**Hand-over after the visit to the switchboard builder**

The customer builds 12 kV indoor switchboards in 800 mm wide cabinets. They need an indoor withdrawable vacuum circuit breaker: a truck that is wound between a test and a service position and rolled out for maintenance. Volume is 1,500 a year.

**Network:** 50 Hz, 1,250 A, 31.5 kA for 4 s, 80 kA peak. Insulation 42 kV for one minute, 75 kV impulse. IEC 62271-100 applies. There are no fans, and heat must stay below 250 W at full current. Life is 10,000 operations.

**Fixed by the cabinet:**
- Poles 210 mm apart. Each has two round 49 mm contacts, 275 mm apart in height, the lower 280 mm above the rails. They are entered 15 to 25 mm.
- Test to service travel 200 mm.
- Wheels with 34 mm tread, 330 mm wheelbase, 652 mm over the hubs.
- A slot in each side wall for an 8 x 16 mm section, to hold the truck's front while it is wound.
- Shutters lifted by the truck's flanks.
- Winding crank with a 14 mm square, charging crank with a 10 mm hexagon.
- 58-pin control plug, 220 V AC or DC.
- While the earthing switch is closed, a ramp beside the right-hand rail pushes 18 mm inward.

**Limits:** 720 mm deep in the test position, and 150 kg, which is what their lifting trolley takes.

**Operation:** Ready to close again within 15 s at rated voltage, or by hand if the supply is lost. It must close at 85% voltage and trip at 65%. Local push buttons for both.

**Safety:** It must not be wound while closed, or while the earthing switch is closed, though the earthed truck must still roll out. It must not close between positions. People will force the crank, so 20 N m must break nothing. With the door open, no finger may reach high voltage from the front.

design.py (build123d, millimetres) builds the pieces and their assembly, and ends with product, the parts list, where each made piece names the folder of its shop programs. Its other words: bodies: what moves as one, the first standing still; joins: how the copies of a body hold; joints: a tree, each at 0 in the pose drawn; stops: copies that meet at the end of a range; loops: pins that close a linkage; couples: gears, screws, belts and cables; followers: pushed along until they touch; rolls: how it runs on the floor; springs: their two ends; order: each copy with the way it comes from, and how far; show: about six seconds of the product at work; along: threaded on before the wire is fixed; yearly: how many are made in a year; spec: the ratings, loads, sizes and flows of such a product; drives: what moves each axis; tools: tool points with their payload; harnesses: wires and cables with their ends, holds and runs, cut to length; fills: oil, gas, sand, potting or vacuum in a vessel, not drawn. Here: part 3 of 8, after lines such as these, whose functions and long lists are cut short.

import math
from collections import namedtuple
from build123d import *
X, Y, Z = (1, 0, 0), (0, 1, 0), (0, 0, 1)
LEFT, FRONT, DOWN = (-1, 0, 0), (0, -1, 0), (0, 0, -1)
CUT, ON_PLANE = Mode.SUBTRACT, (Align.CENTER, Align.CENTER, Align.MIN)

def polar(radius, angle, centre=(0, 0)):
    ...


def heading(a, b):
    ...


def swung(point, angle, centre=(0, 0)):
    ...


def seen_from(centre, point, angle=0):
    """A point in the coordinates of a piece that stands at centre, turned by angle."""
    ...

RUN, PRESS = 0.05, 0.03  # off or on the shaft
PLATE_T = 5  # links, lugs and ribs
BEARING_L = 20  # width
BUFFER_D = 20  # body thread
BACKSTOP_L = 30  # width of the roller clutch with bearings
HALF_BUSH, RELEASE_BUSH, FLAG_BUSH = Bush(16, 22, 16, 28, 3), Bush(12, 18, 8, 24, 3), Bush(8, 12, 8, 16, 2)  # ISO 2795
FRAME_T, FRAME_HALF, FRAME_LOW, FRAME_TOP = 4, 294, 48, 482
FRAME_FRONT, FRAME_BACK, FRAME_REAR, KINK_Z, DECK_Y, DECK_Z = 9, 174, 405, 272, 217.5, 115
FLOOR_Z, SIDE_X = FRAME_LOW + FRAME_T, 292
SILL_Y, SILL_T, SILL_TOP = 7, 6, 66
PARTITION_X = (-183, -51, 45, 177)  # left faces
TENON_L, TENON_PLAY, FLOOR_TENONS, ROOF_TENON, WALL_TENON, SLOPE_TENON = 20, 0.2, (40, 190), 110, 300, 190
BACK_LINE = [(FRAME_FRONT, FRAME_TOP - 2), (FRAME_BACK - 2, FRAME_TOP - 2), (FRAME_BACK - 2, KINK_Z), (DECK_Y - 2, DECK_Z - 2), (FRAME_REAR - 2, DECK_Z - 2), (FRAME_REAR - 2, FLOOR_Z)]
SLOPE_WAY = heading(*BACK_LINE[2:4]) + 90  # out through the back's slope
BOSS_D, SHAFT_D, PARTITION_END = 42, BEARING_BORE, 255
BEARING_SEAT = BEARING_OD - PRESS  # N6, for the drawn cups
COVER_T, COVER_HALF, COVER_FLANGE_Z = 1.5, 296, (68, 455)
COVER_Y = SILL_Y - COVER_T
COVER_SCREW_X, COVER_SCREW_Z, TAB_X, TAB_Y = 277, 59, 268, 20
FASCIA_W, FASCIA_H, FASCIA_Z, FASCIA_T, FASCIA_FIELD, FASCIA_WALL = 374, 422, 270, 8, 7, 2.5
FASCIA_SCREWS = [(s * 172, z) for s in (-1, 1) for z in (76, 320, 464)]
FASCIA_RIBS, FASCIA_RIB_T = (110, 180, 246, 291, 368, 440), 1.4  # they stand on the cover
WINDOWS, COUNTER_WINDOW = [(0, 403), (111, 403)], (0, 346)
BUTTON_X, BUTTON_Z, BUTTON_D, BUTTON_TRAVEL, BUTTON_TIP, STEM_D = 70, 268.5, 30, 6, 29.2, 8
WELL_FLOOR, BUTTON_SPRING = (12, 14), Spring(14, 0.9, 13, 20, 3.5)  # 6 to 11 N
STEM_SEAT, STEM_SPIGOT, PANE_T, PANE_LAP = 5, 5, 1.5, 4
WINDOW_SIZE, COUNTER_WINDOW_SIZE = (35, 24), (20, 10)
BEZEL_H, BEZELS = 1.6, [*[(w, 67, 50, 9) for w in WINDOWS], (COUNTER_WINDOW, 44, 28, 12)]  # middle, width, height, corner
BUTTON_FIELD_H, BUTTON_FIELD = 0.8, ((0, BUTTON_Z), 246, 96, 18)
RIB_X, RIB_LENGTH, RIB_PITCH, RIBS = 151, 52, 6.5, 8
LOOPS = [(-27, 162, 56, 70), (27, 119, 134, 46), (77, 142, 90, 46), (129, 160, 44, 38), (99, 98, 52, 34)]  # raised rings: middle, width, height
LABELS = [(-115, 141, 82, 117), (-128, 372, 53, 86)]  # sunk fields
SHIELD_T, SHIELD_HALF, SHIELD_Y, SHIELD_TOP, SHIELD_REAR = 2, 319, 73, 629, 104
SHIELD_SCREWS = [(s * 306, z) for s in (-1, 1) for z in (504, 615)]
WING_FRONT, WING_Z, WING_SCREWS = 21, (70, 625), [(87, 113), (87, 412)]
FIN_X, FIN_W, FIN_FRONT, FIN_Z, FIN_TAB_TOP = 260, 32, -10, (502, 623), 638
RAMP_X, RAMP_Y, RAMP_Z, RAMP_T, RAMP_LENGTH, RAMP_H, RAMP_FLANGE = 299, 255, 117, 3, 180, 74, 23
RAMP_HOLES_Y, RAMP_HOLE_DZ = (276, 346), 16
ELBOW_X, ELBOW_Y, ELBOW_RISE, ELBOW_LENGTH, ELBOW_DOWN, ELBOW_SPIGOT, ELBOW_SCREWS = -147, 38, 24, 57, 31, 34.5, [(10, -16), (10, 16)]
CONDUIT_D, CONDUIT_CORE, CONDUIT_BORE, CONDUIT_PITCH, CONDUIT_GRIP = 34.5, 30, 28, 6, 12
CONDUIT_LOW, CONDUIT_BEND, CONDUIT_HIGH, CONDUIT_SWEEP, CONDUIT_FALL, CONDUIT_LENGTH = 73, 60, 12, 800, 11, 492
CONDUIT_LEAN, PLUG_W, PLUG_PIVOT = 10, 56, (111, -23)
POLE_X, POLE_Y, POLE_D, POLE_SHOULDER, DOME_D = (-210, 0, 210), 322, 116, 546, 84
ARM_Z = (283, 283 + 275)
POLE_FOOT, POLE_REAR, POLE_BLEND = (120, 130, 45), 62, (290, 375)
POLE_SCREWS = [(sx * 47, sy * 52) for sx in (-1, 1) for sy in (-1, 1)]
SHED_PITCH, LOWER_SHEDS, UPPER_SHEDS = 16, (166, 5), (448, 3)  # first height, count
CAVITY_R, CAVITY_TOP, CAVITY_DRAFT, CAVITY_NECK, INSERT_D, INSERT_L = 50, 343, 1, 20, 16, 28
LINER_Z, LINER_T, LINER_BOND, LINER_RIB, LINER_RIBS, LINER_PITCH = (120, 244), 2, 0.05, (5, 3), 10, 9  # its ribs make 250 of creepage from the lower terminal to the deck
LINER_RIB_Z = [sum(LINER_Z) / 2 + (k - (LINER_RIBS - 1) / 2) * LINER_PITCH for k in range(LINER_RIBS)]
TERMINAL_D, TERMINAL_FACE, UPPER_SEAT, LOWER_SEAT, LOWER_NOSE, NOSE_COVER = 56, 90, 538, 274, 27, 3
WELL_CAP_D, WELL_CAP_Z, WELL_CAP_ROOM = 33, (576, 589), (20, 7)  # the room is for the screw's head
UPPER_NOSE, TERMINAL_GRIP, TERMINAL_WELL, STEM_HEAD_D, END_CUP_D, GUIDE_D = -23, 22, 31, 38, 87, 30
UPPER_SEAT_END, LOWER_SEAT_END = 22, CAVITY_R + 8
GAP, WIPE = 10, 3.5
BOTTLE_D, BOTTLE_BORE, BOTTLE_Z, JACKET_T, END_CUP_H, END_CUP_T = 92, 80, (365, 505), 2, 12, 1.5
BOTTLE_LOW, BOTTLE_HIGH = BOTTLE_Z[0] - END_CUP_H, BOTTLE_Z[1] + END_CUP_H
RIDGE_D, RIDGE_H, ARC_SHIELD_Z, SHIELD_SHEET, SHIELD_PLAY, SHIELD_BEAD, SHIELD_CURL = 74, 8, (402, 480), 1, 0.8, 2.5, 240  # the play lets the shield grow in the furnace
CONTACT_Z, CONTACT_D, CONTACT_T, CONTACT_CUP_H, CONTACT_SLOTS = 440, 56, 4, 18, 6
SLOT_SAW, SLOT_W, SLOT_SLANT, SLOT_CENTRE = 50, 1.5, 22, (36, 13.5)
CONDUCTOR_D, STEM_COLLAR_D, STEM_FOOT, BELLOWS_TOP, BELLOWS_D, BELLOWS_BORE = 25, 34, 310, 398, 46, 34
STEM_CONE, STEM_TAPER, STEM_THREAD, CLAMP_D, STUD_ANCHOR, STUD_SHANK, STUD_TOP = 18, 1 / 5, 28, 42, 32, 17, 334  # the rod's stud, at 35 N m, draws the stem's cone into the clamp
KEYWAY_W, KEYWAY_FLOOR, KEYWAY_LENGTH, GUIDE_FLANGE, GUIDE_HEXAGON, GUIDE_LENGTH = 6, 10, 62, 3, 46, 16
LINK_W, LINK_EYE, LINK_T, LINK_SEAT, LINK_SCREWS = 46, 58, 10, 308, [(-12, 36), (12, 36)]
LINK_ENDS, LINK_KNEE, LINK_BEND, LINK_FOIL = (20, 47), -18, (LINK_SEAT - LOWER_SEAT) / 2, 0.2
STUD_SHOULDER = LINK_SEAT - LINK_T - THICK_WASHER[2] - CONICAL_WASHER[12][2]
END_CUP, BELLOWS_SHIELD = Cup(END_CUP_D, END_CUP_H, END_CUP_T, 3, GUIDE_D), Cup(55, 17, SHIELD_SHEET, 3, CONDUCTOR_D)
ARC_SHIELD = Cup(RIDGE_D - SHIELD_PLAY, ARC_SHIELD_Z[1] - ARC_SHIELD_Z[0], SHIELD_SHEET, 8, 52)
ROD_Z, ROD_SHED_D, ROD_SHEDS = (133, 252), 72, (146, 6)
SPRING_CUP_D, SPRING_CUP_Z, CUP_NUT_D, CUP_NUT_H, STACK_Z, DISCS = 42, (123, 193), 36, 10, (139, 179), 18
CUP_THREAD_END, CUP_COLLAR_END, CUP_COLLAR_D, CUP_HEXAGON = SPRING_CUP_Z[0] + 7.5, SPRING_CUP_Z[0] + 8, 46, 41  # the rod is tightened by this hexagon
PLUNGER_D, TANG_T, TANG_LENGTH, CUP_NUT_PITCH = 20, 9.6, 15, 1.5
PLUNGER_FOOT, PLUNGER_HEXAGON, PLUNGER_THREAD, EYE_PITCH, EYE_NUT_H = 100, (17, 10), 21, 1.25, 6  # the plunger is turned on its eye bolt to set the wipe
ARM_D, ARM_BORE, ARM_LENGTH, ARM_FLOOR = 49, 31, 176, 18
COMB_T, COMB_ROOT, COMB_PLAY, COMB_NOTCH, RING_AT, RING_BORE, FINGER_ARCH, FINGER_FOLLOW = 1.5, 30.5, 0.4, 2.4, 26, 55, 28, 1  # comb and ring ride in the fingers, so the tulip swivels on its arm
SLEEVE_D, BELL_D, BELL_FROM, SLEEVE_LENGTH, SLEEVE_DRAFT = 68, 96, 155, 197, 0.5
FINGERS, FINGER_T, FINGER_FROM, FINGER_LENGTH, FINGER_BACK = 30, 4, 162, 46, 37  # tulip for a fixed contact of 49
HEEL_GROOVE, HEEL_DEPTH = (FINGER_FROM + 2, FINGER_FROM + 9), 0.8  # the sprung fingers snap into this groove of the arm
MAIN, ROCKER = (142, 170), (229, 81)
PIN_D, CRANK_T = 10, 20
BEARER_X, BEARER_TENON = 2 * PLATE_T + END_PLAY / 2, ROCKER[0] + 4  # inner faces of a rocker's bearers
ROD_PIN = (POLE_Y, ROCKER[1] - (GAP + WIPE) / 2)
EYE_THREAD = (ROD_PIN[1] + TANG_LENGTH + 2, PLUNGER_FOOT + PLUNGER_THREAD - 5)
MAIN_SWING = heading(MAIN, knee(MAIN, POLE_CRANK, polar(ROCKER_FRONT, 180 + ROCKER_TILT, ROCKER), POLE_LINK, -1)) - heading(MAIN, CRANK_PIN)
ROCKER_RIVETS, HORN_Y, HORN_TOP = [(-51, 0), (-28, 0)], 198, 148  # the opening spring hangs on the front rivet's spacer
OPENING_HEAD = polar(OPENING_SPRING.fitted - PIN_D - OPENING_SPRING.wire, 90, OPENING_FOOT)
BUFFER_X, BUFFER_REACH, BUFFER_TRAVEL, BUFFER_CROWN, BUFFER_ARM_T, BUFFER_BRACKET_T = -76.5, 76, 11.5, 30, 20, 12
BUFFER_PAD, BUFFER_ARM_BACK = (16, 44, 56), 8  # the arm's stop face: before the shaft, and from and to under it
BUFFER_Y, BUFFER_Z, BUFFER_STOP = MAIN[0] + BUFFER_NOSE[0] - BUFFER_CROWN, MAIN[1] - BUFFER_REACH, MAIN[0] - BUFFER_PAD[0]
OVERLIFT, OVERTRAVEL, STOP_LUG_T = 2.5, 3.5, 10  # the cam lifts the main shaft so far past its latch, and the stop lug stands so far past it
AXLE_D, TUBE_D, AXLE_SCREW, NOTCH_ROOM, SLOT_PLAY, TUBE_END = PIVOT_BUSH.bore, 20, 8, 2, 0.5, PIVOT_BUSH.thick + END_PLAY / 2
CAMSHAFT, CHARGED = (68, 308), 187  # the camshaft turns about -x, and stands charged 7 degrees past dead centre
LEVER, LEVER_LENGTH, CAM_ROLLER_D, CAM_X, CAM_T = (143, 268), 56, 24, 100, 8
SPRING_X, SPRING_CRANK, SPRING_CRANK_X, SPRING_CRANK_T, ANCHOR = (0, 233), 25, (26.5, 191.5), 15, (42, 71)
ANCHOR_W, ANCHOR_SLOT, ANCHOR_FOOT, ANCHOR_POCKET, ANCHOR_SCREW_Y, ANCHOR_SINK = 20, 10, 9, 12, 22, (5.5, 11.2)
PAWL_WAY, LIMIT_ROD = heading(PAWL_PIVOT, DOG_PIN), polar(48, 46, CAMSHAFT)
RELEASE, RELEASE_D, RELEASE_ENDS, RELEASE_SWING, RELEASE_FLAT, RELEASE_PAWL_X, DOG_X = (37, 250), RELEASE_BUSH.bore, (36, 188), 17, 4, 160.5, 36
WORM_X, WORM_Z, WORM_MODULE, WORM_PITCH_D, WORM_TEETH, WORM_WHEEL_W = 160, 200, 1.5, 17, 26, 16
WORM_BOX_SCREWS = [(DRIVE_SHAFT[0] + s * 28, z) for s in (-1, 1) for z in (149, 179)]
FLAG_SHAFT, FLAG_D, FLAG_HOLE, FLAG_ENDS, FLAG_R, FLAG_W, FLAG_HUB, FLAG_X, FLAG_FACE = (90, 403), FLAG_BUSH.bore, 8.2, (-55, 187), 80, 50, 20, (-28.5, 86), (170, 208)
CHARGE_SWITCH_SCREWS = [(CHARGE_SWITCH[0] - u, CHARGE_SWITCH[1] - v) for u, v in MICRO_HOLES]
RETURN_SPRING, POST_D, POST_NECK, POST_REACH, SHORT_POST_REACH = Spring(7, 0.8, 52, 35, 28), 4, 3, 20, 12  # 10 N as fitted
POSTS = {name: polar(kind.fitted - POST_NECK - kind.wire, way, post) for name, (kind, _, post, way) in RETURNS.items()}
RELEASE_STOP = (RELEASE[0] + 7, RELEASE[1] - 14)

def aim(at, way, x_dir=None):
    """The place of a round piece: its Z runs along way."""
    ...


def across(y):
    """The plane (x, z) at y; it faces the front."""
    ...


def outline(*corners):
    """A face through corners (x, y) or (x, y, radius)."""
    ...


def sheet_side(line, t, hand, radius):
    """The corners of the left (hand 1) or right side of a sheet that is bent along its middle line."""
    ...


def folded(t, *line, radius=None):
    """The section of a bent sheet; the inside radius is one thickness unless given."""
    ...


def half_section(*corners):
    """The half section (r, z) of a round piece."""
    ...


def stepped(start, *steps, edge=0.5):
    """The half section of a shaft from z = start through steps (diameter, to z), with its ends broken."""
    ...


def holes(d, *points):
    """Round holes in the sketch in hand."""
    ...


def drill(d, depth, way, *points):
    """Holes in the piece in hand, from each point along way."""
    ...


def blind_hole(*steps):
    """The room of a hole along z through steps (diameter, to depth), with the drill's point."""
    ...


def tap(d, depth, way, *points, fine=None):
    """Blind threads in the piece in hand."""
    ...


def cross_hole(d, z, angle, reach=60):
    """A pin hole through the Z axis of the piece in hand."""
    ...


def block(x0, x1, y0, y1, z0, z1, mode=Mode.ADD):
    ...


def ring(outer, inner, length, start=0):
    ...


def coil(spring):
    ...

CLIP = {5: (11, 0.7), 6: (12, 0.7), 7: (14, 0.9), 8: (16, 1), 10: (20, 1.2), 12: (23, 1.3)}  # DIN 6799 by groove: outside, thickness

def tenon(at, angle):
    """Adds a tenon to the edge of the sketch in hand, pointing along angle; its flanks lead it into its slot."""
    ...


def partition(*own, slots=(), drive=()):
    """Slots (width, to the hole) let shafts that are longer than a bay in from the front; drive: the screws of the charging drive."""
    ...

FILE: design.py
def make_fourth_partition():
    return partition((BOSS_D, CAMSHAFT), (AXLE_SCREW + 0.2, LEVER), (RELEASE_BUSH.outer, RELEASE), (FLAG_BUSH.outer, FLAG_SHAFT), (6.6, LIMIT_ROD),
                     (POST_D, POSTS["release"], RELEASE_STOP), (5, *CHARGE_SWITCH_SCREWS), drive=WORM_BOX_SCREWS)  # the charge switches are set in their wide holes


def shaft_boss(length):
    with BuildPart() as boss:
        revolve(stepped(0, (BOSS_D - 0.1, length)), Axis.Z)
        drill(BEARING_SEAT, length, Z, (0, 0, 0))
    return boss.part


def make_bearing_boss():
    return shaft_boss(BEARING_L)


def make_backstop_boss():
    return shaft_boss(BACKSTOP_L)


def make_rocker_bearer():
    """Stands between floor and deck; its horn hangs the contact force on the back's slope."""
    front, rear, (*fold, bend) = ROCKER[0] - 12, ROCKER[0] + 20, sheet_side(BACK_LINE, FRAME_T, -1, FRAME_T)[3]
    with BuildPart() as bearer:
        with BuildSketch():
            add(outline((front, FLOOR_Z), (rear, FLOOR_Z), (rear, fold[1]), (*fold, bend), (slope_y(HORN_TOP), HORN_TOP), (HORN_Y, HORN_TOP, 3), (HORN_Y, fold[1] - 6, 12), (front, ROCKER[1] - 5, 12)))
            tenon((BEARER_TENON, FLOOR_Z), 270)
            holes(PIN_D, ROCKER)
        extrude(amount=PLATE_T)
    return bearer.part


def spring_anchor_blank():
    low, front, rear = FLOOR_Z - ANCHOR[1], SILL_Y + 1 - ANCHOR[0], ANCHOR_SCREW_Y + 6
    foot = low + ANCHOR_FOOT
    with BuildPart() as blank:
        extrude(outline((front, low, 2), (rear, low, 2), (rear, foot), (16, foot), (11, 10, 8), (-6, 10, 8), (front, foot + 4, 2)), amount=ANCHOR_W / 2, both=True)
    return blank.part


def make_spring_anchor():
    """A fork; the origin is the pin of the closing spring's lower hanger."""
    low = FLOOR_Z - ANCHOR[1]
    with BuildPart() as anchor:
        add(spring_anchor_blank())
        block(-ANCHOR[0], ANCHOR[0], low + ANCHOR_FOOT, -low, -ANCHOR_SLOT / 2, ANCHOR_SLOT / 2, CUT)
        with BuildSketch(Plane.XZ):
            SlotCenterToCenter(2 * ANCHOR_POCKET, ANCHOR_SLOT)
        extrude(amount=-low, mode=CUT)
        drill(PIN_D, ANCHOR_W, Z, (0, 0, -ANCHOR_W / 2))
        drill(5, ANCHOR_FOOT, Y, (-ANCHOR_SCREW_Y, low, 0), (ANCHOR_SCREW_Y, low, 0))
    return anchor.part


def make_spring_lug():
    """Two stand out from the slope; the origin is the pin on which the opening spring hangs."""
    slope = [(slope_y(OPENING_HEAD[1] + rise) - OPENING_HEAD[0], rise) for rise in (-11, 26)]
    with BuildPart() as lug:
        with BuildSketch():
            add(outline((-11, -11, 10), *slope, (-11, 7, 10)))
            tenon(seen_from(OPENING_HEAD, (slope_y(SLOPE_TENON), SLOPE_TENON)), SLOPE_WAY)
            holes(PIN_D + 0.2)
        extrude(amount=PLATE_T)
    return lug.part


def slope_y(z):
    """Where the inside of the back's slope is at height z."""
    (y0, z0, _), (y1, z1, _) = sheet_side(BACK_LINE, FRAME_T, -1, FRAME_T)[2:4]
    return y0 + (y1 - y0) * (z - z0) / (z1 - z0)


def make_stop_lug():
    """Takes the buffer arm's back if the main shaft is thrown past its latch."""
    turn = MAIN_SWING + OVERTRAVEL
    near, far = [polar(reach, turn - 90, polar(BUFFER_ARM_BACK, turn, MAIN)) for reach in (38, 66)]
    with BuildPart() as lug:
        extrude(outline((*near, 3), (*far, 3), (slope_y(far[1]), far[1]), (slope_y(near[1] + 24), near[1] + 24)), amount=STOP_LUG_T)
    return lug.part


def make_ramp_boss():
    with BuildPart() as boss:
        revolve(stepped(-FRAME_T, (11.9, 0), (18, RAMP_X - SIDE_X)), Axis.Z)
        drill(8, 20, Z, (0, 0, -FRAME_T))
    return boss.part


def make_buffer_bracket():
    """Holds the oil buffer, in the corner of floor and second partition; its rear face is the main shaft's stop in the open position."""
    wall, top = PARTITION_X[1], MAIN[1] - BUFFER_PAD[1]
    with BuildPart() as bracket:
        with BuildSketch():
            add(outline((BUFFER_X - 28, FLOOR_Z), (wall, FLOOR_Z), (wall, top), (BUFFER_X - 16, top, 6)))
            holes(BUFFER_D, (BUFFER_X, BUFFER_Z))
        extrude(amount=BUFFER_BRACKET_T)
    return bracket.part


def hole_cap(hole):
    r = hole / 2
    with BuildPart() as cap:
        revolve(half_section((0, 0), (r - 1.2, 0), (r - 1.2, -FRAME_T - 2.5), (r - 0.4, -FRAME_T - 2.5), (r + 0.4, -FRAME_T), (r - 0.05, -FRAME_T), (r - 0.05, 0), (r + 2, 0), (r + 2, 1.2, 1), (0, 1.2)), Axis.Z)
        with Locations((0, 0, -FRAME_T)), PolarLocations(r, 6):
            Box(4, 2, 2 * FRAME_T, mode=CUT)
    return cap.part


def make_ramp():
    """Lifts the cabinet's shutter; turned over, it serves the other side."""
    edge, web = (RAMP_H - RAMP_T) / 2, RAMP_T / 2
    with BuildPart() as ramp:
        with BuildSketch(Plane.YZ):
            add(folded(RAMP_T, (-edge, RAMP_FLANGE), (-edge, web), (edge, web), (edge, RAMP_FLANGE)))
        extrude(amount=RAMP_LENGTH)
        with BuildSketch(Plane.XY.offset(2 * RAMP_T)):
            for s in (-1, 1):
                add(folded(RAMP_T, (RAMP_LENGTH, s * edge), (RAMP_LENGTH + 10, s * edge), (RAMP_LENGTH + 10, s * (edge + 17))))
        extrude(amount=RAMP_FLANGE - 2 * RAMP_T)
        tips = ramp.edges().filter_by(Axis.X).group_by(Axis.Y)
        fillet(tips[0] + tips[-1], 4)
        with BuildSketch(Plane.XZ):
            add(outline((0, 9), (18, RAMP_FLANGE), (0, RAMP_FLANGE)))
        extrude(amount=RAMP_H, both=True, mode=CUT)
        drill(9, RAMP_T, Z, *[(y - RAMP_Y, s * RAMP_HOLE_DZ, 0) for y in RAMP_HOLES_Y for s in (-1, 1)])
    return ramp.part

# ======== Covers
def make_front_cover():
    face, edge, top = COVER_Y + COVER_T / 2, COVER_HALF - COVER_T / 2, FRAME_TOP + COVER_T / 2
    with BuildPart() as cover:
        with BuildSketch(Plane.YZ):
            add(folded(COVER_T, (face, FRAME_LOW), (face, top), (TAB_Y + 8, top)))
        extrude(amount=COVER_HALF - 4, both=True)
        block(15 - TAB_X, TAB_X - 15, 15, TAB_Y + 8, FRAME_TOP, FRAME_TOP + COVER_T, CUT)
        with BuildSketch(Plane.XY.offset(COVER_FLANGE_Z[0])):
            add(folded(COVER_T, (-edge, 15), (-edge, face), (edge, face), (edge, 15)))
        extrude(amount=COVER_FLANGE_Z[1] - COVER_FLANGE_Z[0])
        with BuildSketch(across(SILL_Y)):
            with Locations(*WINDOWS):
                RectangleRounded(44, 28, 2)
            with Locations(COUNTER_WINDOW):
                RectangleRounded(28, 16, 2)
        extrude(amount=COVER_T, mode=CUT)
        drill(BUTTON_D + 9, COVER_T, Y, (-BUTTON_X, COVER_Y, BUTTON_Z), (BUTTON_X, COVER_Y, BUTTON_Z))
        drill(24, COVER_T, Y, (WORM_X, COVER_Y, WORM_Z))
        drill(7, COVER_T, Y, (-COVER_SCREW_X, COVER_Y, COVER_SCREW_Z), (COVER_SCREW_X, COVER_Y, COVER_SCREW_Z))
        drill(5, COVER_T, Z, (-TAB_X, TAB_Y, FRAME_TOP), (TAB_X, TAB_Y, FRAME_TOP))
        drill(2.7, COVER_T, Y, *[(x, COVER_Y, z) for x, z in FASCIA_SCREWS])
    return cover.part


def make_fascia():
    """Lies on the cover at z = 0, its face toward +z."""
    inside, well = FASCIA_FIELD - FASCIA_WALL, [COVER_Y - y for y in WELL_FLOOR]
    buttons = [(-BUTTON_X, BUTTON_Z), (BUTTON_X, BUTTON_Z)]
    field = Plane.XY.offset(FASCIA_FIELD)
    with BuildPart() as fascia:
        with BuildSketch(), Locations((0, FASCIA_Z)):
            RectangleRounded(FASCIA_W, FASCIA_H, 4)
        extrude(amount=FASCIA_T, taper=3)
        fillet(fascia.edges().group_by(Axis.Z)[-1], 1.5)
        with BuildSketch(Plane.XY.offset(FASCIA_T)), Locations((0, FASCIA_Z)):
            RectangleRounded(FASCIA_W - 10, FASCIA_H - 10, 2)
        extrude(amount=FASCIA_FIELD - FASCIA_T, mode=CUT)
        with BuildSketch(), Locations((0, FASCIA_Z)):
            RectangleRounded(FASCIA_W - 2 * FASCIA_WALL, FASCIA_H - 2 * FASCIA_WALL, 2)
        extrude(amount=inside, taper=3, mode=CUT)
        fillet(fascia.edges().filter_by_position(Axis.Z, inside - 0.01, inside + 0.01), 0.6)
        with BuildSketch(field), Locations((0, BUTTON_Z)), GridLocations(2 * RIB_X, RIB_PITCH, 2, RIBS):
            Rectangle(RIB_LENGTH, 3)
        extrude(amount=BUTTON_FIELD_H)
        for rise, (middle, wide, high, corner) in [(BUTTON_FIELD_H, BUTTON_FIELD), *[(BEZEL_H, bezel) for bezel in BEZELS]]:
            for wall, mode in ((0, Mode.ADD), (FASCIA_WALL, CUT)):  # raised in front and cored behind, so that the wall stays even
                with BuildSketch(field.offset(-wall)), Locations(middle):
                    RectangleRounded(wide - 2 * wall, high - 2 * wall, corner - wall)
                extrude(amount=rise, taper=20, mode=mode)
        for x, z, wide, high in LOOPS:
            with BuildSketch(field), Locations((x, z)):
                RectangleRounded(wide, high, 11)
                RectangleRounded(wide - 5, high - 5, 8.5, mode=CUT)
            extrude(amount=0.6)
        with BuildSketch(field):
            for x, z, wide, high in LABELS:
                with Locations((x, z)):
                    RectangleRounded(wide, high, 2)
        extrude(amount=-0.3, mode=CUT)
        with BuildSketch(field), Locations(*buttons):
            RectangleRounded(47, 48, 17)
        extrude(amount=BEZEL_H, taper=20)
        for middle, (wide, high) in [*[(w, WINDOW_SIZE) for w in WINDOWS], (COUNTER_WINDOW, COUNTER_WINDOW_SIZE)]:
            with BuildSketch(Plane.XY.offset(inside + BEZEL_H)), Locations(middle):
                Rectangle(wide, high)
            with BuildSketch(field.offset(BEZEL_H)), Locations(middle):
                Rectangle(1.35 * wide, 1.4 * high)
            loft(mode=CUT)
        with Locations((WORM_X, WORM_Z, inside)):
            Cone(11.5, 15.5, FASCIA_WALL, align=ON_PLANE, mode=CUT)
        with Locations(*[(*b, well[1]) for b in buttons]):  # wells that guide the buttons
            Cone(BUTTON_D / 2 + 2.2, BUTTON_D / 2 + 2.5, inside + BUTTON_FIELD_H - well[1], align=ON_PLANE)
            Cylinder(STEM_D / 2 + 0.15, 10, mode=CUT)
        with Locations(*[(*b, well[0]) for b in buttons]):
            Cone(BUTTON_D / 2 + 0.2, BUTTON_D / 2 + 0.5, 16, align=ON_PLANE, mode=CUT)
        with BuildSketch(Plane.XY.offset(inside + BUTTON_FIELD_H)), Locations(*[(0, z) for z in FASCIA_RIBS]):
            Rectangle(FASCIA_W - 40, FASCIA_RIB_T)
        extrude(amount=-inside - BUTTON_FIELD_H, taper=1)
        with Locations(*FASCIA_SCREWS):
            Cone(2.5, 2.6, inside, align=ON_PLANE)
            Cylinder(0.85, 5.5, align=ON_PLANE, mode=CUT)
    return fascia.part


def pane(wide, high):
    with BuildPart() as piece:
        with BuildSketch(Plane.XY.offset(FASCIA_FIELD + BEZEL_H - FASCIA_WALL - PANE_T)):
            RectangleRounded(wide + 2 * PANE_LAP, high + 2 * PANE_LAP, 2)
        extrude(amount=PANE_T)
    return piece.part


def make_pane():
    return pane(*WINDOW_SIZE)


def make_counter_pane():
    return pane(*COUNTER_WINDOW_SIZE)


def make_button():
    """Its z is the breaker's y."""
    r, skirt, seat = BUTTON_D / 2, WELL_FLOOR[0] - BUTTON_TRAVEL, WELL_FLOOR[0] - BUTTON_SPRING.fitted
    with BuildPart() as button:
        revolve(half_section((0, seat - 2.5), (r - 0.2, seat - 2.5, 2), (r, skirt), (r - 1.8, skirt), (r - 2, seat, 0.8), (STEM_D / 2 + 0.15, seat, 0.5), (STEM_D / 2, STEM_SEAT),
                             (STEM_SPIGOT / 2, STEM_SEAT), (STEM_SPIGOT / 2, seat - 0.5), (0, seat - 0.5)), Axis.Z)
    return button.part


def make_button_stem():
    """Its clip, behind the well's floor, keeps the button in."""
    # The spigot is knurled, and drawn plain
    r, spigot, clip = STEM_D / 2, STEM_SPIGOT / 2 + 0.045, WELL_FLOOR[1] + CLIP[6][1] + 0.05
    with BuildPart() as stem:
        revolve(half_section((0, STEM_SEAT - 6), (spigot - 0.4, STEM_SEAT - 6), (spigot, STEM_SEAT - 5.6), (spigot, STEM_SEAT), (r, STEM_SEAT), (r, WELL_FLOOR[1]), (3, WELL_FLOOR[1]),
                             (3, clip), (r, clip), (r, BUTTON_TIP, r - 0.1), (0, BUTTON_TIP)), Axis.Z)
    return stem.part


def make_button_spring():
    return coil(BUTTON_SPRING)


def make_upper_shield():
    web, top, foot = SHIELD_Y + SHIELD_T / 2, SHIELD_TOP - SHIELD_T / 2, FRAME_TOP + SHIELD_T / 2
    with BuildPart() as shield:
        with BuildSketch(Plane.YZ):
            add(folded(SHIELD_T, (SHIELD_Y - 11, foot), (web, foot), (web, top), (SHIELD_REAR, top)))
        extrude(amount=SHIELD_HALF, both=True)
        with Locations((-SHIELD_HALF, SHIELD_Y, FRAME_TOP), (SHIELD_HALF, SHIELD_Y, FRAME_TOP)):
            Box(2 * (SHIELD_HALF - SIDE_X), 30, 12, mode=CUT)
        drill(6.4, SHIELD_T, Y, *[(x, SHIELD_Y, z) for x, z in SHIELD_SCREWS])
    return shield.part


def make_right_wing():
    inner, web, outer = SIDE_X + SHIELD_T / 2, SHIELD_Y - SHIELD_T / 2, SHIELD_HALF - SHIELD_T / 2
    low, high = WING_Z
    with BuildPart() as wing:
        with BuildSketch(Plane.XY.offset(low)):
            add(folded(SHIELD_T, (inner, SHIELD_Y + 24), (inner, web), (outer, web), (outer, WING_FRONT)))
        extrude(amount=high - low)
        block(SIDE_X, SIDE_X + 6, WING_FRONT, SHIELD_REAR, FRAME_TOP - 14, high, CUT)  # clears the roof
        with BuildSketch(Plane.YZ.offset(SHIELD_HALF)):
            add(outline((WING_FRONT, low), (WING_FRONT + 32, low), (WING_FRONT, low + 13)))
            add(outline((WING_FRONT, high), (WING_FRONT + 32, high), (WING_FRONT, high - 3)))
        extrude(amount=-SHIELD_T, mode=CUT)
        drill(5, SHIELD_T, X, *[(SIDE_X, *p) for p in WING_SCREWS])
        drill(6, SHIELD_T, FRONT, *[(x, SHIELD_Y, z) for x, z in SHIELD_SCREWS if x > 0])
    return wing.part


def make_left_wing():
    with BuildPart() as wing:
        mirror(make_right_wing(), about=Plane.YZ)
    return wing.part


def make_plug_fin():
    """Works the cabinet's lock over the control plug as the truck goes in."""
    (low, high), web, foot = FIN_Z, FIN_X + SHIELD_T / 2, SHIELD_Y - SHIELD_T / 2
    top, tab = high - SHIELD_T / 2, FIN_FRONT + SHIELD_T / 2
    with BuildPart() as fin:
        with BuildSketch(Plane.XY.offset(low)):
            add(folded(SHIELD_T, (web, FIN_FRONT), (web, foot), (FIN_X + FIN_W, foot)))
        extrude(amount=high - low - 6)
        with BuildSketch(across(SHIELD_Y - 6)):
            add(folded(SHIELD_T, (web, high - 10), (web, top), (FIN_X + FIN_W, top)))
        extrude(amount=SHIELD_Y - FIN_FRONT - 12)
        with BuildSketch(Plane.YZ.offset(FIN_X + 6)):
            add(folded(SHIELD_T, (FIN_FRONT + 10, top), (tab, top), (tab, FIN_TAB_TOP)))
        extrude(amount=FIN_W - 6)
        fillet(fin.edges().filter_by(Axis.Y).group_by(Axis.Z)[-1], 5)
        with BuildSketch(Plane.YZ.offset(FIN_X)):
            add(outline((FIN_FRONT, low), (FIN_FRONT + 14, low), (FIN_FRONT, low + 10)))
        extrude(amount=SHIELD_T, mode=CUT)
    return fin.part


def conduit_path():
    """In (x, z) from the elbow's mouth: out to the left, up and over, and down to the plug."""
    bend, top = (-CONDUIT_LOW, CONDUIT_BEND), (CONDUIT_HIGH - CONDUIT_LOW, 2 * CONDUIT_BEND)
    centre = polar(CONDUIT_SWEEP, 270, top)
    fall = swung(top, -CONDUIT_FALL, centre)
    edges = [Edge.make_line((CONDUIT_GRIP, 0), (-CONDUIT_LOW, 0)), Edge.make_three_point_arc(*[polar(CONDUIT_BEND, a, bend) for a in (270, 180, 90)]),
             Edge.make_line(polar(CONDUIT_BEND, 90, bend), top), Edge.make_three_point_arc(top, swung(top, -CONDUIT_FALL / 2, centre), fall)]
    edges.append(Edge.make_line(fall, polar(CONDUIT_LENGTH - sum(e.length for e in edges), -CONDUIT_FALL, fall)))
    return Wire([Plane.XZ * e for e in edges])


def conduit_place():
    return Pos(ELBOW_X, ELBOW_Y, FRAME_TOP + ELBOW_RISE) * Rot(CONDUIT_LEAN, 0, 0)


def plug_place():
    return conduit_place() * Pos(conduit_path() @ 1) * Rot(0, CONDUIT_FALL, 0) * Pos(-CONDUIT_GRIP, 0, 0)


def make_conduit():
    path = conduit_path()
    rib = Solid.revolve(half_section((CONDUIT_CORE / 2 - 0.5, -2), (CONDUIT_D / 2, -1.3), (CONDUIT_D / 2, 1.3), (CONDUIT_CORE / 2 - 0.5, 2)), 360, Axis.Z)
    stations = [(k + 0.5) * CONDUIT_PITCH / CONDUIT_LENGTH for k in range(CONDUIT_LENGTH // CONDUIT_PITCH)]
    with BuildPart() as conduit:
        with BuildSketch(Plane(path @ 0, x_dir=Y, z_dir=path % 0)):
            Circle(CONDUIT_CORE / 2)
            holes(CONDUIT_BORE)
        sweep(path=path)
        add([aim(path @ s, path % s, Y) * rib for s in stations])
    return conduit.part


def conduit_mouth():
    """The bore of a conduit fitting along +x, with the lip that snaps between two ribs."""
    return Solid.revolve(stepped(0, (CONDUIT_D + 0.2, CONDUIT_PITCH - 1.4), (CONDUIT_D - 1.2, CONDUIT_PITCH + 1.4), (CONDUIT_D + 0.2, CONDUIT_GRIP), edge=0), 360, Axis.Z).rotate(Axis.Y, 90)


def make_elbow():
    with BuildPart() as elbow:
        with BuildSketch(Plane.XZ):
            add(outline((0, 0), (ELBOW_LENGTH, 0), (ELBOW_LENGTH, 2 * ELBOW_RISE - 1, 22), (0, 2 * ELBOW_RISE - 1)))
        extrude(amount=22, both=True)
        fillet([e for e in elbow.edges() if abs(e.center().Y) > 21 and e.center().X > 1 and e.center().Z > 1], 15)
        block(3, 15, -23, -22, 6, 28)  # the locking clip
        block(6, 12, -23, -21, 9, 25, CUT)
        add(Pos(0, 0, ELBOW_RISE) * conduit_mouth(), mode=CUT)
        drill(CONDUIT_BORE, ELBOW_DOWN, X, (0, 0, ELBOW_RISE))
        with Locations((ELBOW_DOWN, 0)):  # the spigot lines the roof's hole
            add(Solid.revolve(half_section((15, 0), (15, -FRAME_T - 2, 1.5), (ELBOW_SPIGOT / 2, -FRAME_T - 2), (ELBOW_SPIGOT / 2, 0)), 360, Axis.Z))
        drill(30, ELBOW_RISE + 14, Z, (ELBOW_DOWN, 0, 0))
        drill(4, 9, Z, *[(*p, 0) for p in ELBOW_SCREWS])
    return elbow.part


def make_plug_hood():
    """58 pins; x runs on from the conduit, and the pins point to -z."""
    half = PLUG_W / 2
    with BuildPart() as hood:
        with BuildSketch(Plane.XZ):
            add(outline((18, 24, 3), (210, 10, 4), (208, -33), (21, -33)))
        extrude(amount=half, both=True)
        fillet([e for e in hood.edges() if abs(e.center().Y) > half - 1 and e.center().Z > -32], 2)
        with BuildSketch(Plane.XY.offset(-33)), Locations((115, 0)):
            RectangleRounded(190, PLUG_W + 1.6, 4)
        extrude(amount=-28)
        with BuildSketch(Plane.YZ):
            RectangleRounded(42, 42, 16)
        extrude(amount=23)
        block(3, 15, -22, -20, -10, 10)  # the locking clip
        block(6, 12, -22, -19.5, -7, 7, CUT)
        add(conduit_mouth(), mode=CUT)
        block(24, 206, 3 - half, half - 3, -61, -38, CUT)
        block(19, 211, -13, 13, -61, -53, CUT)  # the keys
        block(206.5, 211, 6 - half, half - 6, -33, 5, CUT)  # the end is sunk between its corner posts
        block(21, 31, -10, 10, 21, 25, CUT)  # the lid's catch
        with BuildSketch(*[Plane.XZ.offset(y) for y in (half - 0.8, -half)]):
            add(outline((16, 17), (212, 2.7), (212, 3.5), (16, 17.8)))  # the lid's seam
        extrude(amount=0.8, mode=CUT)
        with BuildSketch(Plane.XY.offset(-38)):
            with Locations(*[(115 + 11 * (k - (count - 1) / 2), y) for y, count in ((-15, 15), (-5, 14), (5, 14), (15, 15)) for k in range(count)]):
                Circle(1.25)
        extrude(amount=-14)
        with BuildSketch(Plane.XZ), Locations(PLUG_PIVOT):
            Circle(6)
        extrude(amount=half + 5.5, both=True)
        for s in (-1, 1):
            drill(5, 2, (0, -s, 0), (PLUG_PIVOT[0], s * (half + 5.5), PLUG_PIVOT[1]))
    return hood.part


def make_plug_lever():
    half = PLUG_W / 2 + 1
    with BuildPart() as lever:
        with BuildSketch(Plane.XZ):
            add(outline((197, 31, 2), (165, 31, 14), (157, 7, 4), (82, -10, 12), (77, -52, 20), (109, -82, 26), (146, -62, 26), (146, -28, 12), (197, 8, 4)))
            holes(12.2, PLUG_PIVOT)
            add(outline((72, -46), (86, -46), (106, -54, 1), (104, -42, 2), (110, -42, 2), (111, -62, 3), (85, -52), (72, -52)), mode=CUT)  # hooks on the socket's pegs
        extrude(amount=half + 3, both=True)
        with BuildSketch(Plane.XZ):
            add(outline((215, 28), (167, 28, 11), (163, 15), (60, 15), (60, -90), (215, -90)))  # the grip rolls down toward the lid
        extrude(amount=half, both=True, mode=CUT)
    return lever.part


# ======== Poles: about the pole's axis, at their heights in the breaker, unless a piece starts at its own z = 0
def pole_section(radius, *rear):
    """Round in front; behind it runs through the corners given for the right half."""
    half = [(radius, -radius, radius), *rear]
    return outline(*half, *[(-x, y, r) for x, y, r in half[::-1]])


def cavity_section(z, inset=0):
    """Of the rod's room at a height, so far inside its wall."""
    r = CAVITY_R - (z - DECK_Z) * math.tan(math.radians(CAVITY_DRAFT)) - inset
    return Pos(0, 0, z) * pole_section(r, (r, r + 4, r - 10))


def make_pole_body():
    r, dome, (lower, upper) = POLE_D / 2, DOME_D / 2, ARM_Z
    trunk = pole_section(r, (r, POLE_REAR - 18, 30), (r - 15, POLE_REAR, 8))
    splits = [*sorted((heading((0, 0), tuple(v)) - 269) % 360 + 269 for v in trunk.vertices()), 630]
    round_top = Face(Wire([Edge.make_three_point_arc(*[polar(r - 0.2, k) for k in (a, (a + b) / 2, b)]) for a, b in zip(splits, splits[1:])]))
    boss = Solid.revolve(half_section((0, 0), (dome - 1, 0), (dome - 1, TERMINAL_FACE - 14, 2), (dome + 2, TERMINAL_FACE - 11, 2), (dome + 2, TERMINAL_FACE, 4), (0, TERMINAL_FACE)), 360, Axis.Z)
    shed = Solid.revolve(half_section((0, -4), (r - 1, -2, 1.8), (r - 1, 2, 1.8), (0, 4)), 360, Axis.Z)
    with BuildPart() as rib:
        with BuildSketch(), Locations((0, POLE_REAR - 8)):
            RectangleRounded(POLE_D - 16, 38, 13)
        extrude(amount=3, both=True)
        fillet(rib.edges().filter_by(Plane.XY), 2.5)
    with BuildPart() as body:
        with BuildSketch(Plane.XY.offset(DECK_Z)):
            RectangleRounded(*POLE_FOOT[:2], 12)
        extrude(amount=POLE_FOOT[2])
        chamfer(body.edges().group_by(Axis.Z)[-1], 9)
        extrude(Pos(0, 0, DECK_Z) * trunk, amount=POLE_BLEND[0] - DECK_Z)
        loft([Pos(0, 0, POLE_BLEND[0]) * trunk, Pos(0, 0, POLE_BLEND[1]) * round_top], ruled=True)
        revolve(half_section((0, POLE_BLEND[1]), (r, POLE_BLEND[1]), (r, POLE_SHOULDER, 11), (dome, POLE_SHOULDER + 2, 5), (dome, upper + dome, dome), (0, upper + dome)), Axis.Z)
        add([aim((0, 0, z), Y, DOWN) * boss for z in ARM_Z])
        add([Pos(0, 0, LOWER_SHEDS[0] + k * SHED_PITCH) * rib.part for k in range(LOWER_SHEDS[1])])
        add([Pos(0, 15, UPPER_SHEDS[0] + k * SHED_PITCH) * Rot(0, 0, 270) * shed for k in range(UPPER_SHEDS[1])])
        # The room of the rod and the link, open below
        waist = CAVITY_R - (LOWER_SEAT - DECK_Z) * math.tan(math.radians(CAVITY_DRAFT))
        extrude(cavity_section(DECK_Z), amount=LOWER_SEAT - DECK_Z, taper=CAVITY_DRAFT, mode=CUT)
        extrude(Pos(0, 0, LOWER_SEAT) * pole_section(waist, (waist, LOWER_NOSE - NOSE_COVER, 12)), amount=CAVITY_TOP - LOWER_SEAT, taper=CAVITY_DRAFT, mode=CUT)
        # The room of what is cast in
        cup, corner, jacket = END_CUP_D / 2, END_CUP.radius + END_CUP_T, BOTTLE_D / 2 + JACKET_T
        revolve(half_section((0, CAVITY_TOP), (CAVITY_NECK, CAVITY_TOP), (CAVITY_NECK - 1, BOTTLE_LOW), (cup, BOTTLE_LOW, corner), (cup, BOTTLE_Z[0]), (jacket, BOTTLE_Z[0]), (jacket, BOTTLE_Z[1]),
                             (cup, BOTTLE_Z[1]), (cup, BOTTLE_HIGH, corner), (STEM_HEAD_D / 2, BOTTLE_HIGH), (STEM_HEAD_D / 2, UPPER_SEAT), (0, UPPER_SEAT)), Axis.Z, mode=CUT)
        add([terminal_blank(upper, UPPER_NOSE, UPPER_SEAT, UPPER_SEAT_END), terminal_blank(lower, LOWER_NOSE, LOWER_SEAT, LOWER_SEAT_END), guide_flange()], mode=CUT)
        add(terminal_cap_blank(), mode=CUT)
        add([Pos(*p, DECK_Z) * insert_blank() for p in POLE_SCREWS], mode=CUT)
    return body.part


def make_shed_liner():
    """Of insulator grade; bonded all over into the rod's room, once the flexible link has gone past."""
    (low, high), (rise, thick) = LINER_Z, LINER_RIB
    with BuildPart() as liner:
        extrude(cavity_section(low, LINER_BOND), amount=high - low, taper=CAVITY_DRAFT)
        extrude(cavity_section(low, LINER_T), amount=high - low, taper=CAVITY_DRAFT, mode=CUT)
        for z in (middle - thick / 2 for middle in LINER_RIB_Z):
            with BuildPart() as rib:
                extrude(cavity_section(z, LINER_T / 2) - cavity_section(z, LINER_T + rise), amount=thick, dir=Z)
                chamfer([edge for face in rib.faces().filter_by(Plane.XY) for edge in face.inner_wires()[0].edges()], thick / 4)
    return liner.part


def insert_blank():
    return Solid.revolve(stepped(0, (INSERT_D, 12), (INSERT_D - 2, 18), (INSERT_D, INSERT_L), edge=0), 360, Axis.Z)


def make_foot_insert():
    with BuildPart() as insert:
        add(insert_blank())
        tap(10, 21.5, Z, (0, 0, 0))
    return insert.part


def terminal_blank(z, nose, seat, seat_end):
    with BuildPart() as blank:
        with BuildSketch(across(TERMINAL_FACE)), Locations((0, z)):
            Circle(TERMINAL_D / 2)
        extrude(amount=TERMINAL_FACE - nose)
        if nose < 0:
            fillet(blank.edges().sort_by(Axis.Y)[0], 4)
        block(-TERMINAL_D, TERMINAL_D, nose, seat_end, z - TERMINAL_D, seat, CUT)
    return blank.part


def make_upper_terminal():
    with BuildPart() as terminal:
        add(terminal_blank(ARM_Z[1], UPPER_NOSE, UPPER_SEAT, UPPER_SEAT_END))
        drill(13.5, TERMINAL_D, Z, (0, 0, UPPER_SEAT))
        drill(TERMINAL_WELL, TERMINAL_D, Z, (0, 0, UPPER_SEAT + TERMINAL_GRIP))
        drill(WELL_CAP_D, TERMINAL_D, Z, (0, 0, WELL_CAP_Z[0]))
        tap(16, 34, FRONT, (0, TERMINAL_FACE, ARM_Z[1]))
    return terminal.part


def terminal_cap_blank():
    r, (low, high) = WELL_CAP_D / 2 + PRESS, WELL_CAP_Z
    return Solid.revolve(half_section((0, low), (r - 0.4, low), (r, low + 0.4), (r, high, 2.5), (0, high)), 360, Axis.Z)


def make_terminal_cap():
    """Pressed in over the tightened screw, it keeps the resin from the conical washer; the air under it lies inside live metal, free of field."""
    with BuildPart() as cap:
        add(terminal_cap_blank())
        drill(*WELL_CAP_ROOM, Z, (0, 0, WELL_CAP_Z[0]))
    return cap.part


def make_lower_terminal():
    with BuildPart() as terminal:
        add(terminal_blank(ARM_Z[0], LOWER_NOSE, LOWER_SEAT, LOWER_SEAT_END))
        tap(8, 15, Z, *[(*p, LOWER_SEAT) for p in LINK_SCREWS])
        tap(16, 34, FRONT, (0, TERMINAL_FACE, ARM_Z[0]))
    return terminal.part


def make_envelope():
    (low, high), middle, foot = BOTTLE_Z, sum(BOTTLE_Z) / 2, (RIDGE_H + BOTTLE_BORE - RIDGE_D) / 2
    with BuildPart() as envelope:
        revolve(half_section((BOTTLE_BORE / 2, low), (BOTTLE_D / 2, low), (BOTTLE_D / 2, high), (BOTTLE_BORE / 2, high), (BOTTLE_BORE / 2, middle + foot),
                             (RIDGE_D / 2, middle + RIDGE_H / 2), (RIDGE_D / 2, middle - RIDGE_H / 2), (BOTTLE_BORE / 2, middle - foot)), Axis.Z)
    return envelope.part


def make_jacket():
    return ring(BOTTLE_D + 2 * JACKET_T, BOTTLE_D, BOTTLE_Z[1] - BOTTLE_Z[0], BOTTLE_Z[0])


def drawn_cup(cup):
    wall = (cup.outer - cup.thick) / 2
    with BuildPart() as piece:
        revolve(Plane.XZ * folded(cup.thick, (cup.hole / 2, cup.thick / 2), (wall, cup.thick / 2), (wall, cup.high), radius=cup.radius), Axis.Z)
    return piece.part


def make_end_cup():
    return drawn_cup(END_CUP)


def make_arc_shield():
    """A bead is rolled out on either side of the envelope's ridge, and the rim is curled in."""
    t, wall, ridge = SHIELD_SHEET, (ARC_SHIELD.outer - SHIELD_SHEET) / 2, ARC_SHIELD_Z[1] - sum(BOTTLE_Z) / 2
    root, plain, rim = (RIDGE_H - SHIELD_PLAY + t / 2) / 2, ridge - 2 * RIDGE_H, ARC_SHIELD.high - 2 * t
    beads = [(wall + SHIELD_BEAD * (k % 2), ridge + s * (root + k * SHIELD_BEAD)) for s in (-1, 1) for k in (0, 1, 2)[::s]]
    with BuildPart() as shield:
        add(drawn_cup(ARC_SHIELD._replace(high=plain)))
        with BuildSketch(Plane.XZ):
            with Locations((wall - 1.5 * t, rim)):
                Circle(2 * t)
                Circle(t, mode=CUT)
                add(outline((0, 0), polar(6 * t, SHIELD_CURL), (6 * t, 0)), mode=CUT)
            add(folded(t, (wall, plain), *beads, (wall, rim)))
        revolve(axis=Axis.Z)
    return shield.part


def make_fixed_stem():
    seat = CONTACT_Z + CONTACT_T + CONTACT_CUP_H
    with BuildPart() as stem:
        revolve(stepped(seat - 5, (15.9, seat), (CONDUCTOR_D, BOTTLE_HIGH - 4), (GUIDE_D - 0.1, BOTTLE_HIGH), (STEM_HEAD_D, UPPER_SEAT), edge=0), Axis.Z)
        tap(12, 27, DOWN, (0, 0, UPPER_SEAT))
    return stem.part


def stem_cone(low):
    """Two corners (r, z) of the cone on the moving stem's foot: at a height, and where it ends."""
    r, high = (CONDUCTOR_D - RUN) / 2, STEM_FOOT + STEM_CONE
    return (r - STEM_TAPER * (high - low) / 2, low), (r, high)


def make_moving_stem():
    seat, collar, spigot = CONTACT_Z - GAP - CONTACT_T - CONTACT_CUP_H, BELLOWS_TOP + SHIELD_SHEET, 15.9 / 2
    with BuildPart() as stem:
        revolve(half_section((0, STEM_FOOT), *stem_cone(STEM_FOOT), ((CONDUCTOR_D - RUN) / 2, collar), (STEM_COLLAR_D / 2, collar), (STEM_COLLAR_D / 2, seat),
                             (spigot, seat), (spigot, seat + 4.5), (spigot - 0.5, seat + 5), (0, seat + 5)), Axis.Z)
        tap(12, STEM_THREAD, Z, (0, 0, STEM_FOOT))
        for s in (-1, 1):
            with BuildSketch(Plane.YZ.offset(s * KEYWAY_FLOOR)), Locations((0, STEM_FOOT)):
                SlotCenterToCenter(2 * KEYWAY_LENGTH, KEYWAY_W, rotation=90)  # the guide's keys keep the bellows from being twisted
            extrude(amount=s * CONDUCTOR_D, mode=CUT)
    return stem.part


def contact_cup_blank():
    r = CONTACT_D / 2
    return Solid.revolve(half_section((8, 0), (r, 0, 3), (r, CONTACT_CUP_H), (r - 8, CONTACT_CUP_H), (r - 8, 5, 1), (8, 5)), 360, Axis.Z)


def make_contact_cup():
    """Its slanted slots turn the current round the axis, so that the arc burns in an axial field."""
    with BuildPart() as cup:
        add(contact_cup_blank())
        with PolarLocations(SLOT_CENTRE[0], CONTACT_SLOTS), Locations(Location((0, 0, SLOT_CENTRE[1]), (SLOT_SLANT, 0, 0))):
            Cylinder(SLOT_SAW / 2, SLOT_W, mode=CUT)
    return cup.part


def make_contact():
    with BuildPart() as contact:
        revolve(half_section((0, 0), (CONTACT_D / 2, 0, 2), (CONTACT_D / 2, CONTACT_T), (0, CONTACT_T)), Axis.Z)
    return contact.part


def make_bellows():
    return ring(BELLOWS_D, BELLOWS_BORE, BELLOWS_TOP - BOTTLE_LOW - END_CUP_T)


def make_bellows_shield():
    return drawn_cup(BELLOWS_SHIELD)


def guide_flange():
    """The pole's resin holds this hexagon against turning."""
    with BuildPart() as flange:
        with BuildSketch(Plane.XY.offset(BOTTLE_LOW - GUIDE_FLANGE)):
            add(outline(*[(*polar(GUIDE_HEXAGON / math.sqrt(3), a), 4) for a in range(30, 360, 60)]))
        extrude(amount=GUIDE_FLANGE, taper=2)
    return flange.part


def make_stem_guide():
    """Its bore and keys are drafted toward the flange."""
    low, high, bore, key = BOTTLE_LOW - GUIDE_FLANGE, BOTTLE_LOW + GUIDE_LENGTH, CONDUCTOR_D / 2 + 0.08, KEYWAY_FLOOR + 0.2
    with BuildPart() as guide:
        add(guide_flange())
        revolve(half_section((0, BOTTLE_LOW), (GUIDE_D / 2 - 0.05, BOTTLE_LOW), (GUIDE_D / 2 - 0.25, high), (0, high)), Axis.Z)
        revolve(half_section((0, low), (bore + 0.2, low), (bore, high), (0, high)), Axis.Z, mode=CUT)
        with BuildSketch(Plane.XY.offset(high)), PolarLocations(key, 2):
            Rectangle(bore + 1 - key, KEYWAY_W - 0.2, align=(Align.MIN, Align.CENTER))
        extrude(amount=low - high, taper=0.6)
    return guide.part


def make_stem_clamp():
    """Its conical bore grips 1100 mm2 of the stem, and its foot lies on the flexible link."""
    throat, mouth = stem_cone(LINK_SEAT + 0.5)
    with BuildPart() as clamp:
        revolve(half_section((throat[0], LINK_SEAT), throat, mouth, (CLAMP_D / 2, STEM_FOOT + STEM_CONE, 4), (CLAMP_D / 2, LINK_SEAT, 1)), Axis.Z)
    return clamp.part


def flexible_link_blank():
    high, low, front = LINK_SEAT - LINK_T / 2, LOWER_SEAT - LINK_T / 2, LINK_KNEE - LINK_BEND
    with BuildPart() as blank:
        with BuildSketch(Plane.YZ):
            add(folded(LINK_T, (LINK_ENDS[0], high), (front, high), (front, low), (LINK_ENDS[1], low), radius=LINK_BEND - LINK_T / 2))
        extrude(amount=LINK_W / 2, both=True)
        with BuildSketch(Plane.XY.offset(low)):
            Circle(LINK_EYE / 2)
            Rectangle(2 * LINK_EYE, -2 * LINK_KNEE, mode=Mode.INTERSECT)
        extrude(amount=LINK_T / 2, both=True)
    return blank.part


def make_flexible_link():
    """Copper foils, welded solid at both ends; the lower leg is wider where the rod passes through it."""
    with BuildPart() as link:
        add(flexible_link_blank())
        drill(13, LINK_T, DOWN, (0, 0, LINK_SEAT))
        drill(21, LINK_T, DOWN, (0, 0, LOWER_SEAT))
        drill(9, LINK_T, DOWN, *[(*p, LOWER_SEAT) for p in LINK_SCREWS])
    return link.part


def make_rod_stud():
    with BuildPart() as stud:
        revolve(stepped(ROD_Z[1] - 38, (STUD_ANCHOR, ROD_Z[1] - 27), (STUD_SHANK, ROD_Z[1] - 20), (STUD_ANCHOR, ROD_Z[1] - 12), (STUD_SHANK, STUD_SHOULDER), (12, STUD_TOP), edge=1), Axis.Z)
    return stud.part


def spring_cup_blank():
    low, high = SPRING_CUP_Z
    return Solid.revolve(stepped(low, (CUP_COLLAR_D, CUP_COLLAR_END - 0.5), (SPRING_CUP_D, low + 30), (SPRING_CUP_D - 3, low + 38), (SPRING_CUP_D, high), edge=1), 360, Axis.Z)


def spring_cup_turned():
    with BuildPart() as cup:
        add(spring_cup_blank())
        revolve(stepped(SPRING_CUP_Z[0], (CUP_NUT_D, CUP_THREAD_END), (CUP_NUT_D - 1.6, SPRING_CUP_Z[0] + CUP_NUT_H), (32, STACK_Z[1]), (16, STACK_Z[1] + 9), edge=0), Axis.Z, mode=CUT)
    return cup.part


def make_spring_cup():
    with BuildPart() as cup:
        add(spring_cup_turned())
        with BuildSketch(Plane.XY.offset(SPRING_CUP_Z[0])):
            Circle(CUP_COLLAR_D)
            RegularPolygon(CUP_HEXAGON / 2, 6, major_radius=False, mode=CUT)
        extrude(amount=CUP_COLLAR_END - SPRING_CUP_Z[0], mode=CUT)
    return cup.part


def make_cup_nut():
    with BuildPart() as nut:
        revolve(stepped(SPRING_CUP_Z[0], (CUP_NUT_D, CUP_THREAD_END), (CUP_NUT_D - 2, SPRING_CUP_Z[0] + CUP_NUT_H)), Axis.Z)  # its nose passes the cup's run-out
        drill(PLUNGER_D, CUP_NUT_H, Z, (0, 0, SPRING_CUP_Z[0]))
        add([Pos(x, 0, SPRING_CUP_Z[0]) * blind_hole((3, 4)) for x in (-14, 14)], mode=CUT)  # for a pin spanner
    return nut.part


def make_insulating_rod():
    (low, high), core = ROD_Z, SPRING_CUP_D / 2 + 5
    sheds = [c for k in range(ROD_SHEDS[1]) for z in [ROD_SHEDS[0] + k * SHED_PITCH]
             for c in ((core, z - 3.5, 2), (ROD_SHED_D / 2, z - 2, 1.5), (ROD_SHED_D / 2, z + 2, 1.5), (core, z + 3.5, 2))]
    with BuildPart() as rod:
        revolve(half_section((0, low), (core, low, 2), *sheds, (core, high, 6), (0, high)), Axis.Z)
        add([make_rod_stud(), spring_cup_blank()], mode=CUT)
    return rod.part


def make_disc_stack():
    rise = (STACK_Z[1] - STACK_Z[0]) / DISCS
    edge = lambda r, nick, first: [(r + nick * ((k + first) % 2), k * rise) for k in range(DISCS + 1)]
    with BuildPart() as stack:
        revolve(half_section(*edge(15.75, -1.5, 0), *edge(8.15, 1.5, 1)[::-1]), Axis.Z)
    return stack.part


def plunger_blank():
    with BuildPart() as blank:
        revolve(stepped(PLUNGER_FOOT, (PLUNGER_D - RUN, SPRING_CUP_Z[0] + CUP_NUT_H), (31.5, STACK_Z[0]), (16 - RUN, STACK_Z[1] + 3)), Axis.Z)
        tap(12, PLUNGER_THREAD, Z, (0, 0, PLUNGER_FOOT), fine=EYE_PITCH)
    return blank.part

def make_plunger():
    flats, length = PLUNGER_HEXAGON
    with BuildPart() as plunger:
        add(plunger_blank())
        with BuildSketch(Plane.XY.offset(PLUNGER_FOOT)):
            Circle(PLUNGER_D)
            RegularPolygon(flats / 2, 6, major_radius=False, mode=CUT)
        extrude(amount=length, mode=CUT)
    return plunger.part


def eye_bolt_blank():
    return Solid.revolve(stepped(ROD_PIN[1] - 12, (PLUNGER_D, ROD_PIN[1] + TANG_LENGTH), (12, EYE_THREAD[1]), edge=1), 360, Axis.Z)


def make_eye_bolt():
    with BuildPart() as bolt:
        add(eye_bolt_blank())
        for s in (-1, 1):
            block(s * TANG_T / 2, s * PLUNGER_D, -PLUNGER_D, PLUNGER_D, 0, EYE_THREAD[0] - 1, CUT)
        cross_hole(PIN_D, ROD_PIN[1], 0)
    return bolt.part


def make_contact_arm():
    """Along z from the terminal's face."""
    with BuildPart() as arm:
        revolve(stepped(0, (ARM_D, HEEL_GROOVE[0]), (ARM_D - 2 * HEEL_DEPTH, HEEL_GROOVE[1]), (ARM_D, ARM_LENGTH), edge=1), Axis.Z)
        revolve(stepped(0, (17, ARM_FLOOR), (ARM_BORE, ARM_LENGTH), edge=0), Axis.Z, mode=CUT)
    return arm.part


def make_arm_sleeve():
    """Its bore is drafted toward the bell."""
    bore, floor = ARM_D / 2 + 0.1, BELL_FROM + 5
    with BuildPart() as sleeve:
        revolve(half_section((bore, 0), (SLEEVE_D / 2, 0, 1), (SLEEVE_D / 2, BELL_FROM, 4), (BELL_D / 2, BELL_FROM, 6), (BELL_D / 2, SLEEVE_LENGTH, 2),
                             (BELL_D / 2 - 4.5, SLEEVE_LENGTH, 2), (BELL_D / 2 - 5, floor, 2), (bore + floor * math.tan(math.radians(SLEEVE_DRAFT)), floor)), Axis.Z)
    return sleeve.part


def finger_plate(bore, root):
    with BuildPart() as plate:
        with BuildSketch():
            RegularPolygon(FINGER_BACK - 3, FINGERS)
            holes(bore)
            with PolarLocations(root, FINGERS):
                Rectangle(10, FINGER_T + 0.2, align=(Align.MIN, Align.CENTER), mode=CUT)
        extrude(amount=COMB_T)
    return plate.part


def make_tulip_comb():
    """Spaces the fingers, and slides on the arm's end, which takes the thrust of racking in."""
    return finger_plate(ARM_BORE, COMB_ROOT - COMB_PLAY)


def make_tulip_ring():
    """Off the fixed contact, the garter springs press the fingers on the arm and on this ring."""
    return finger_plate(RING_BORE, COMB_ROOT)
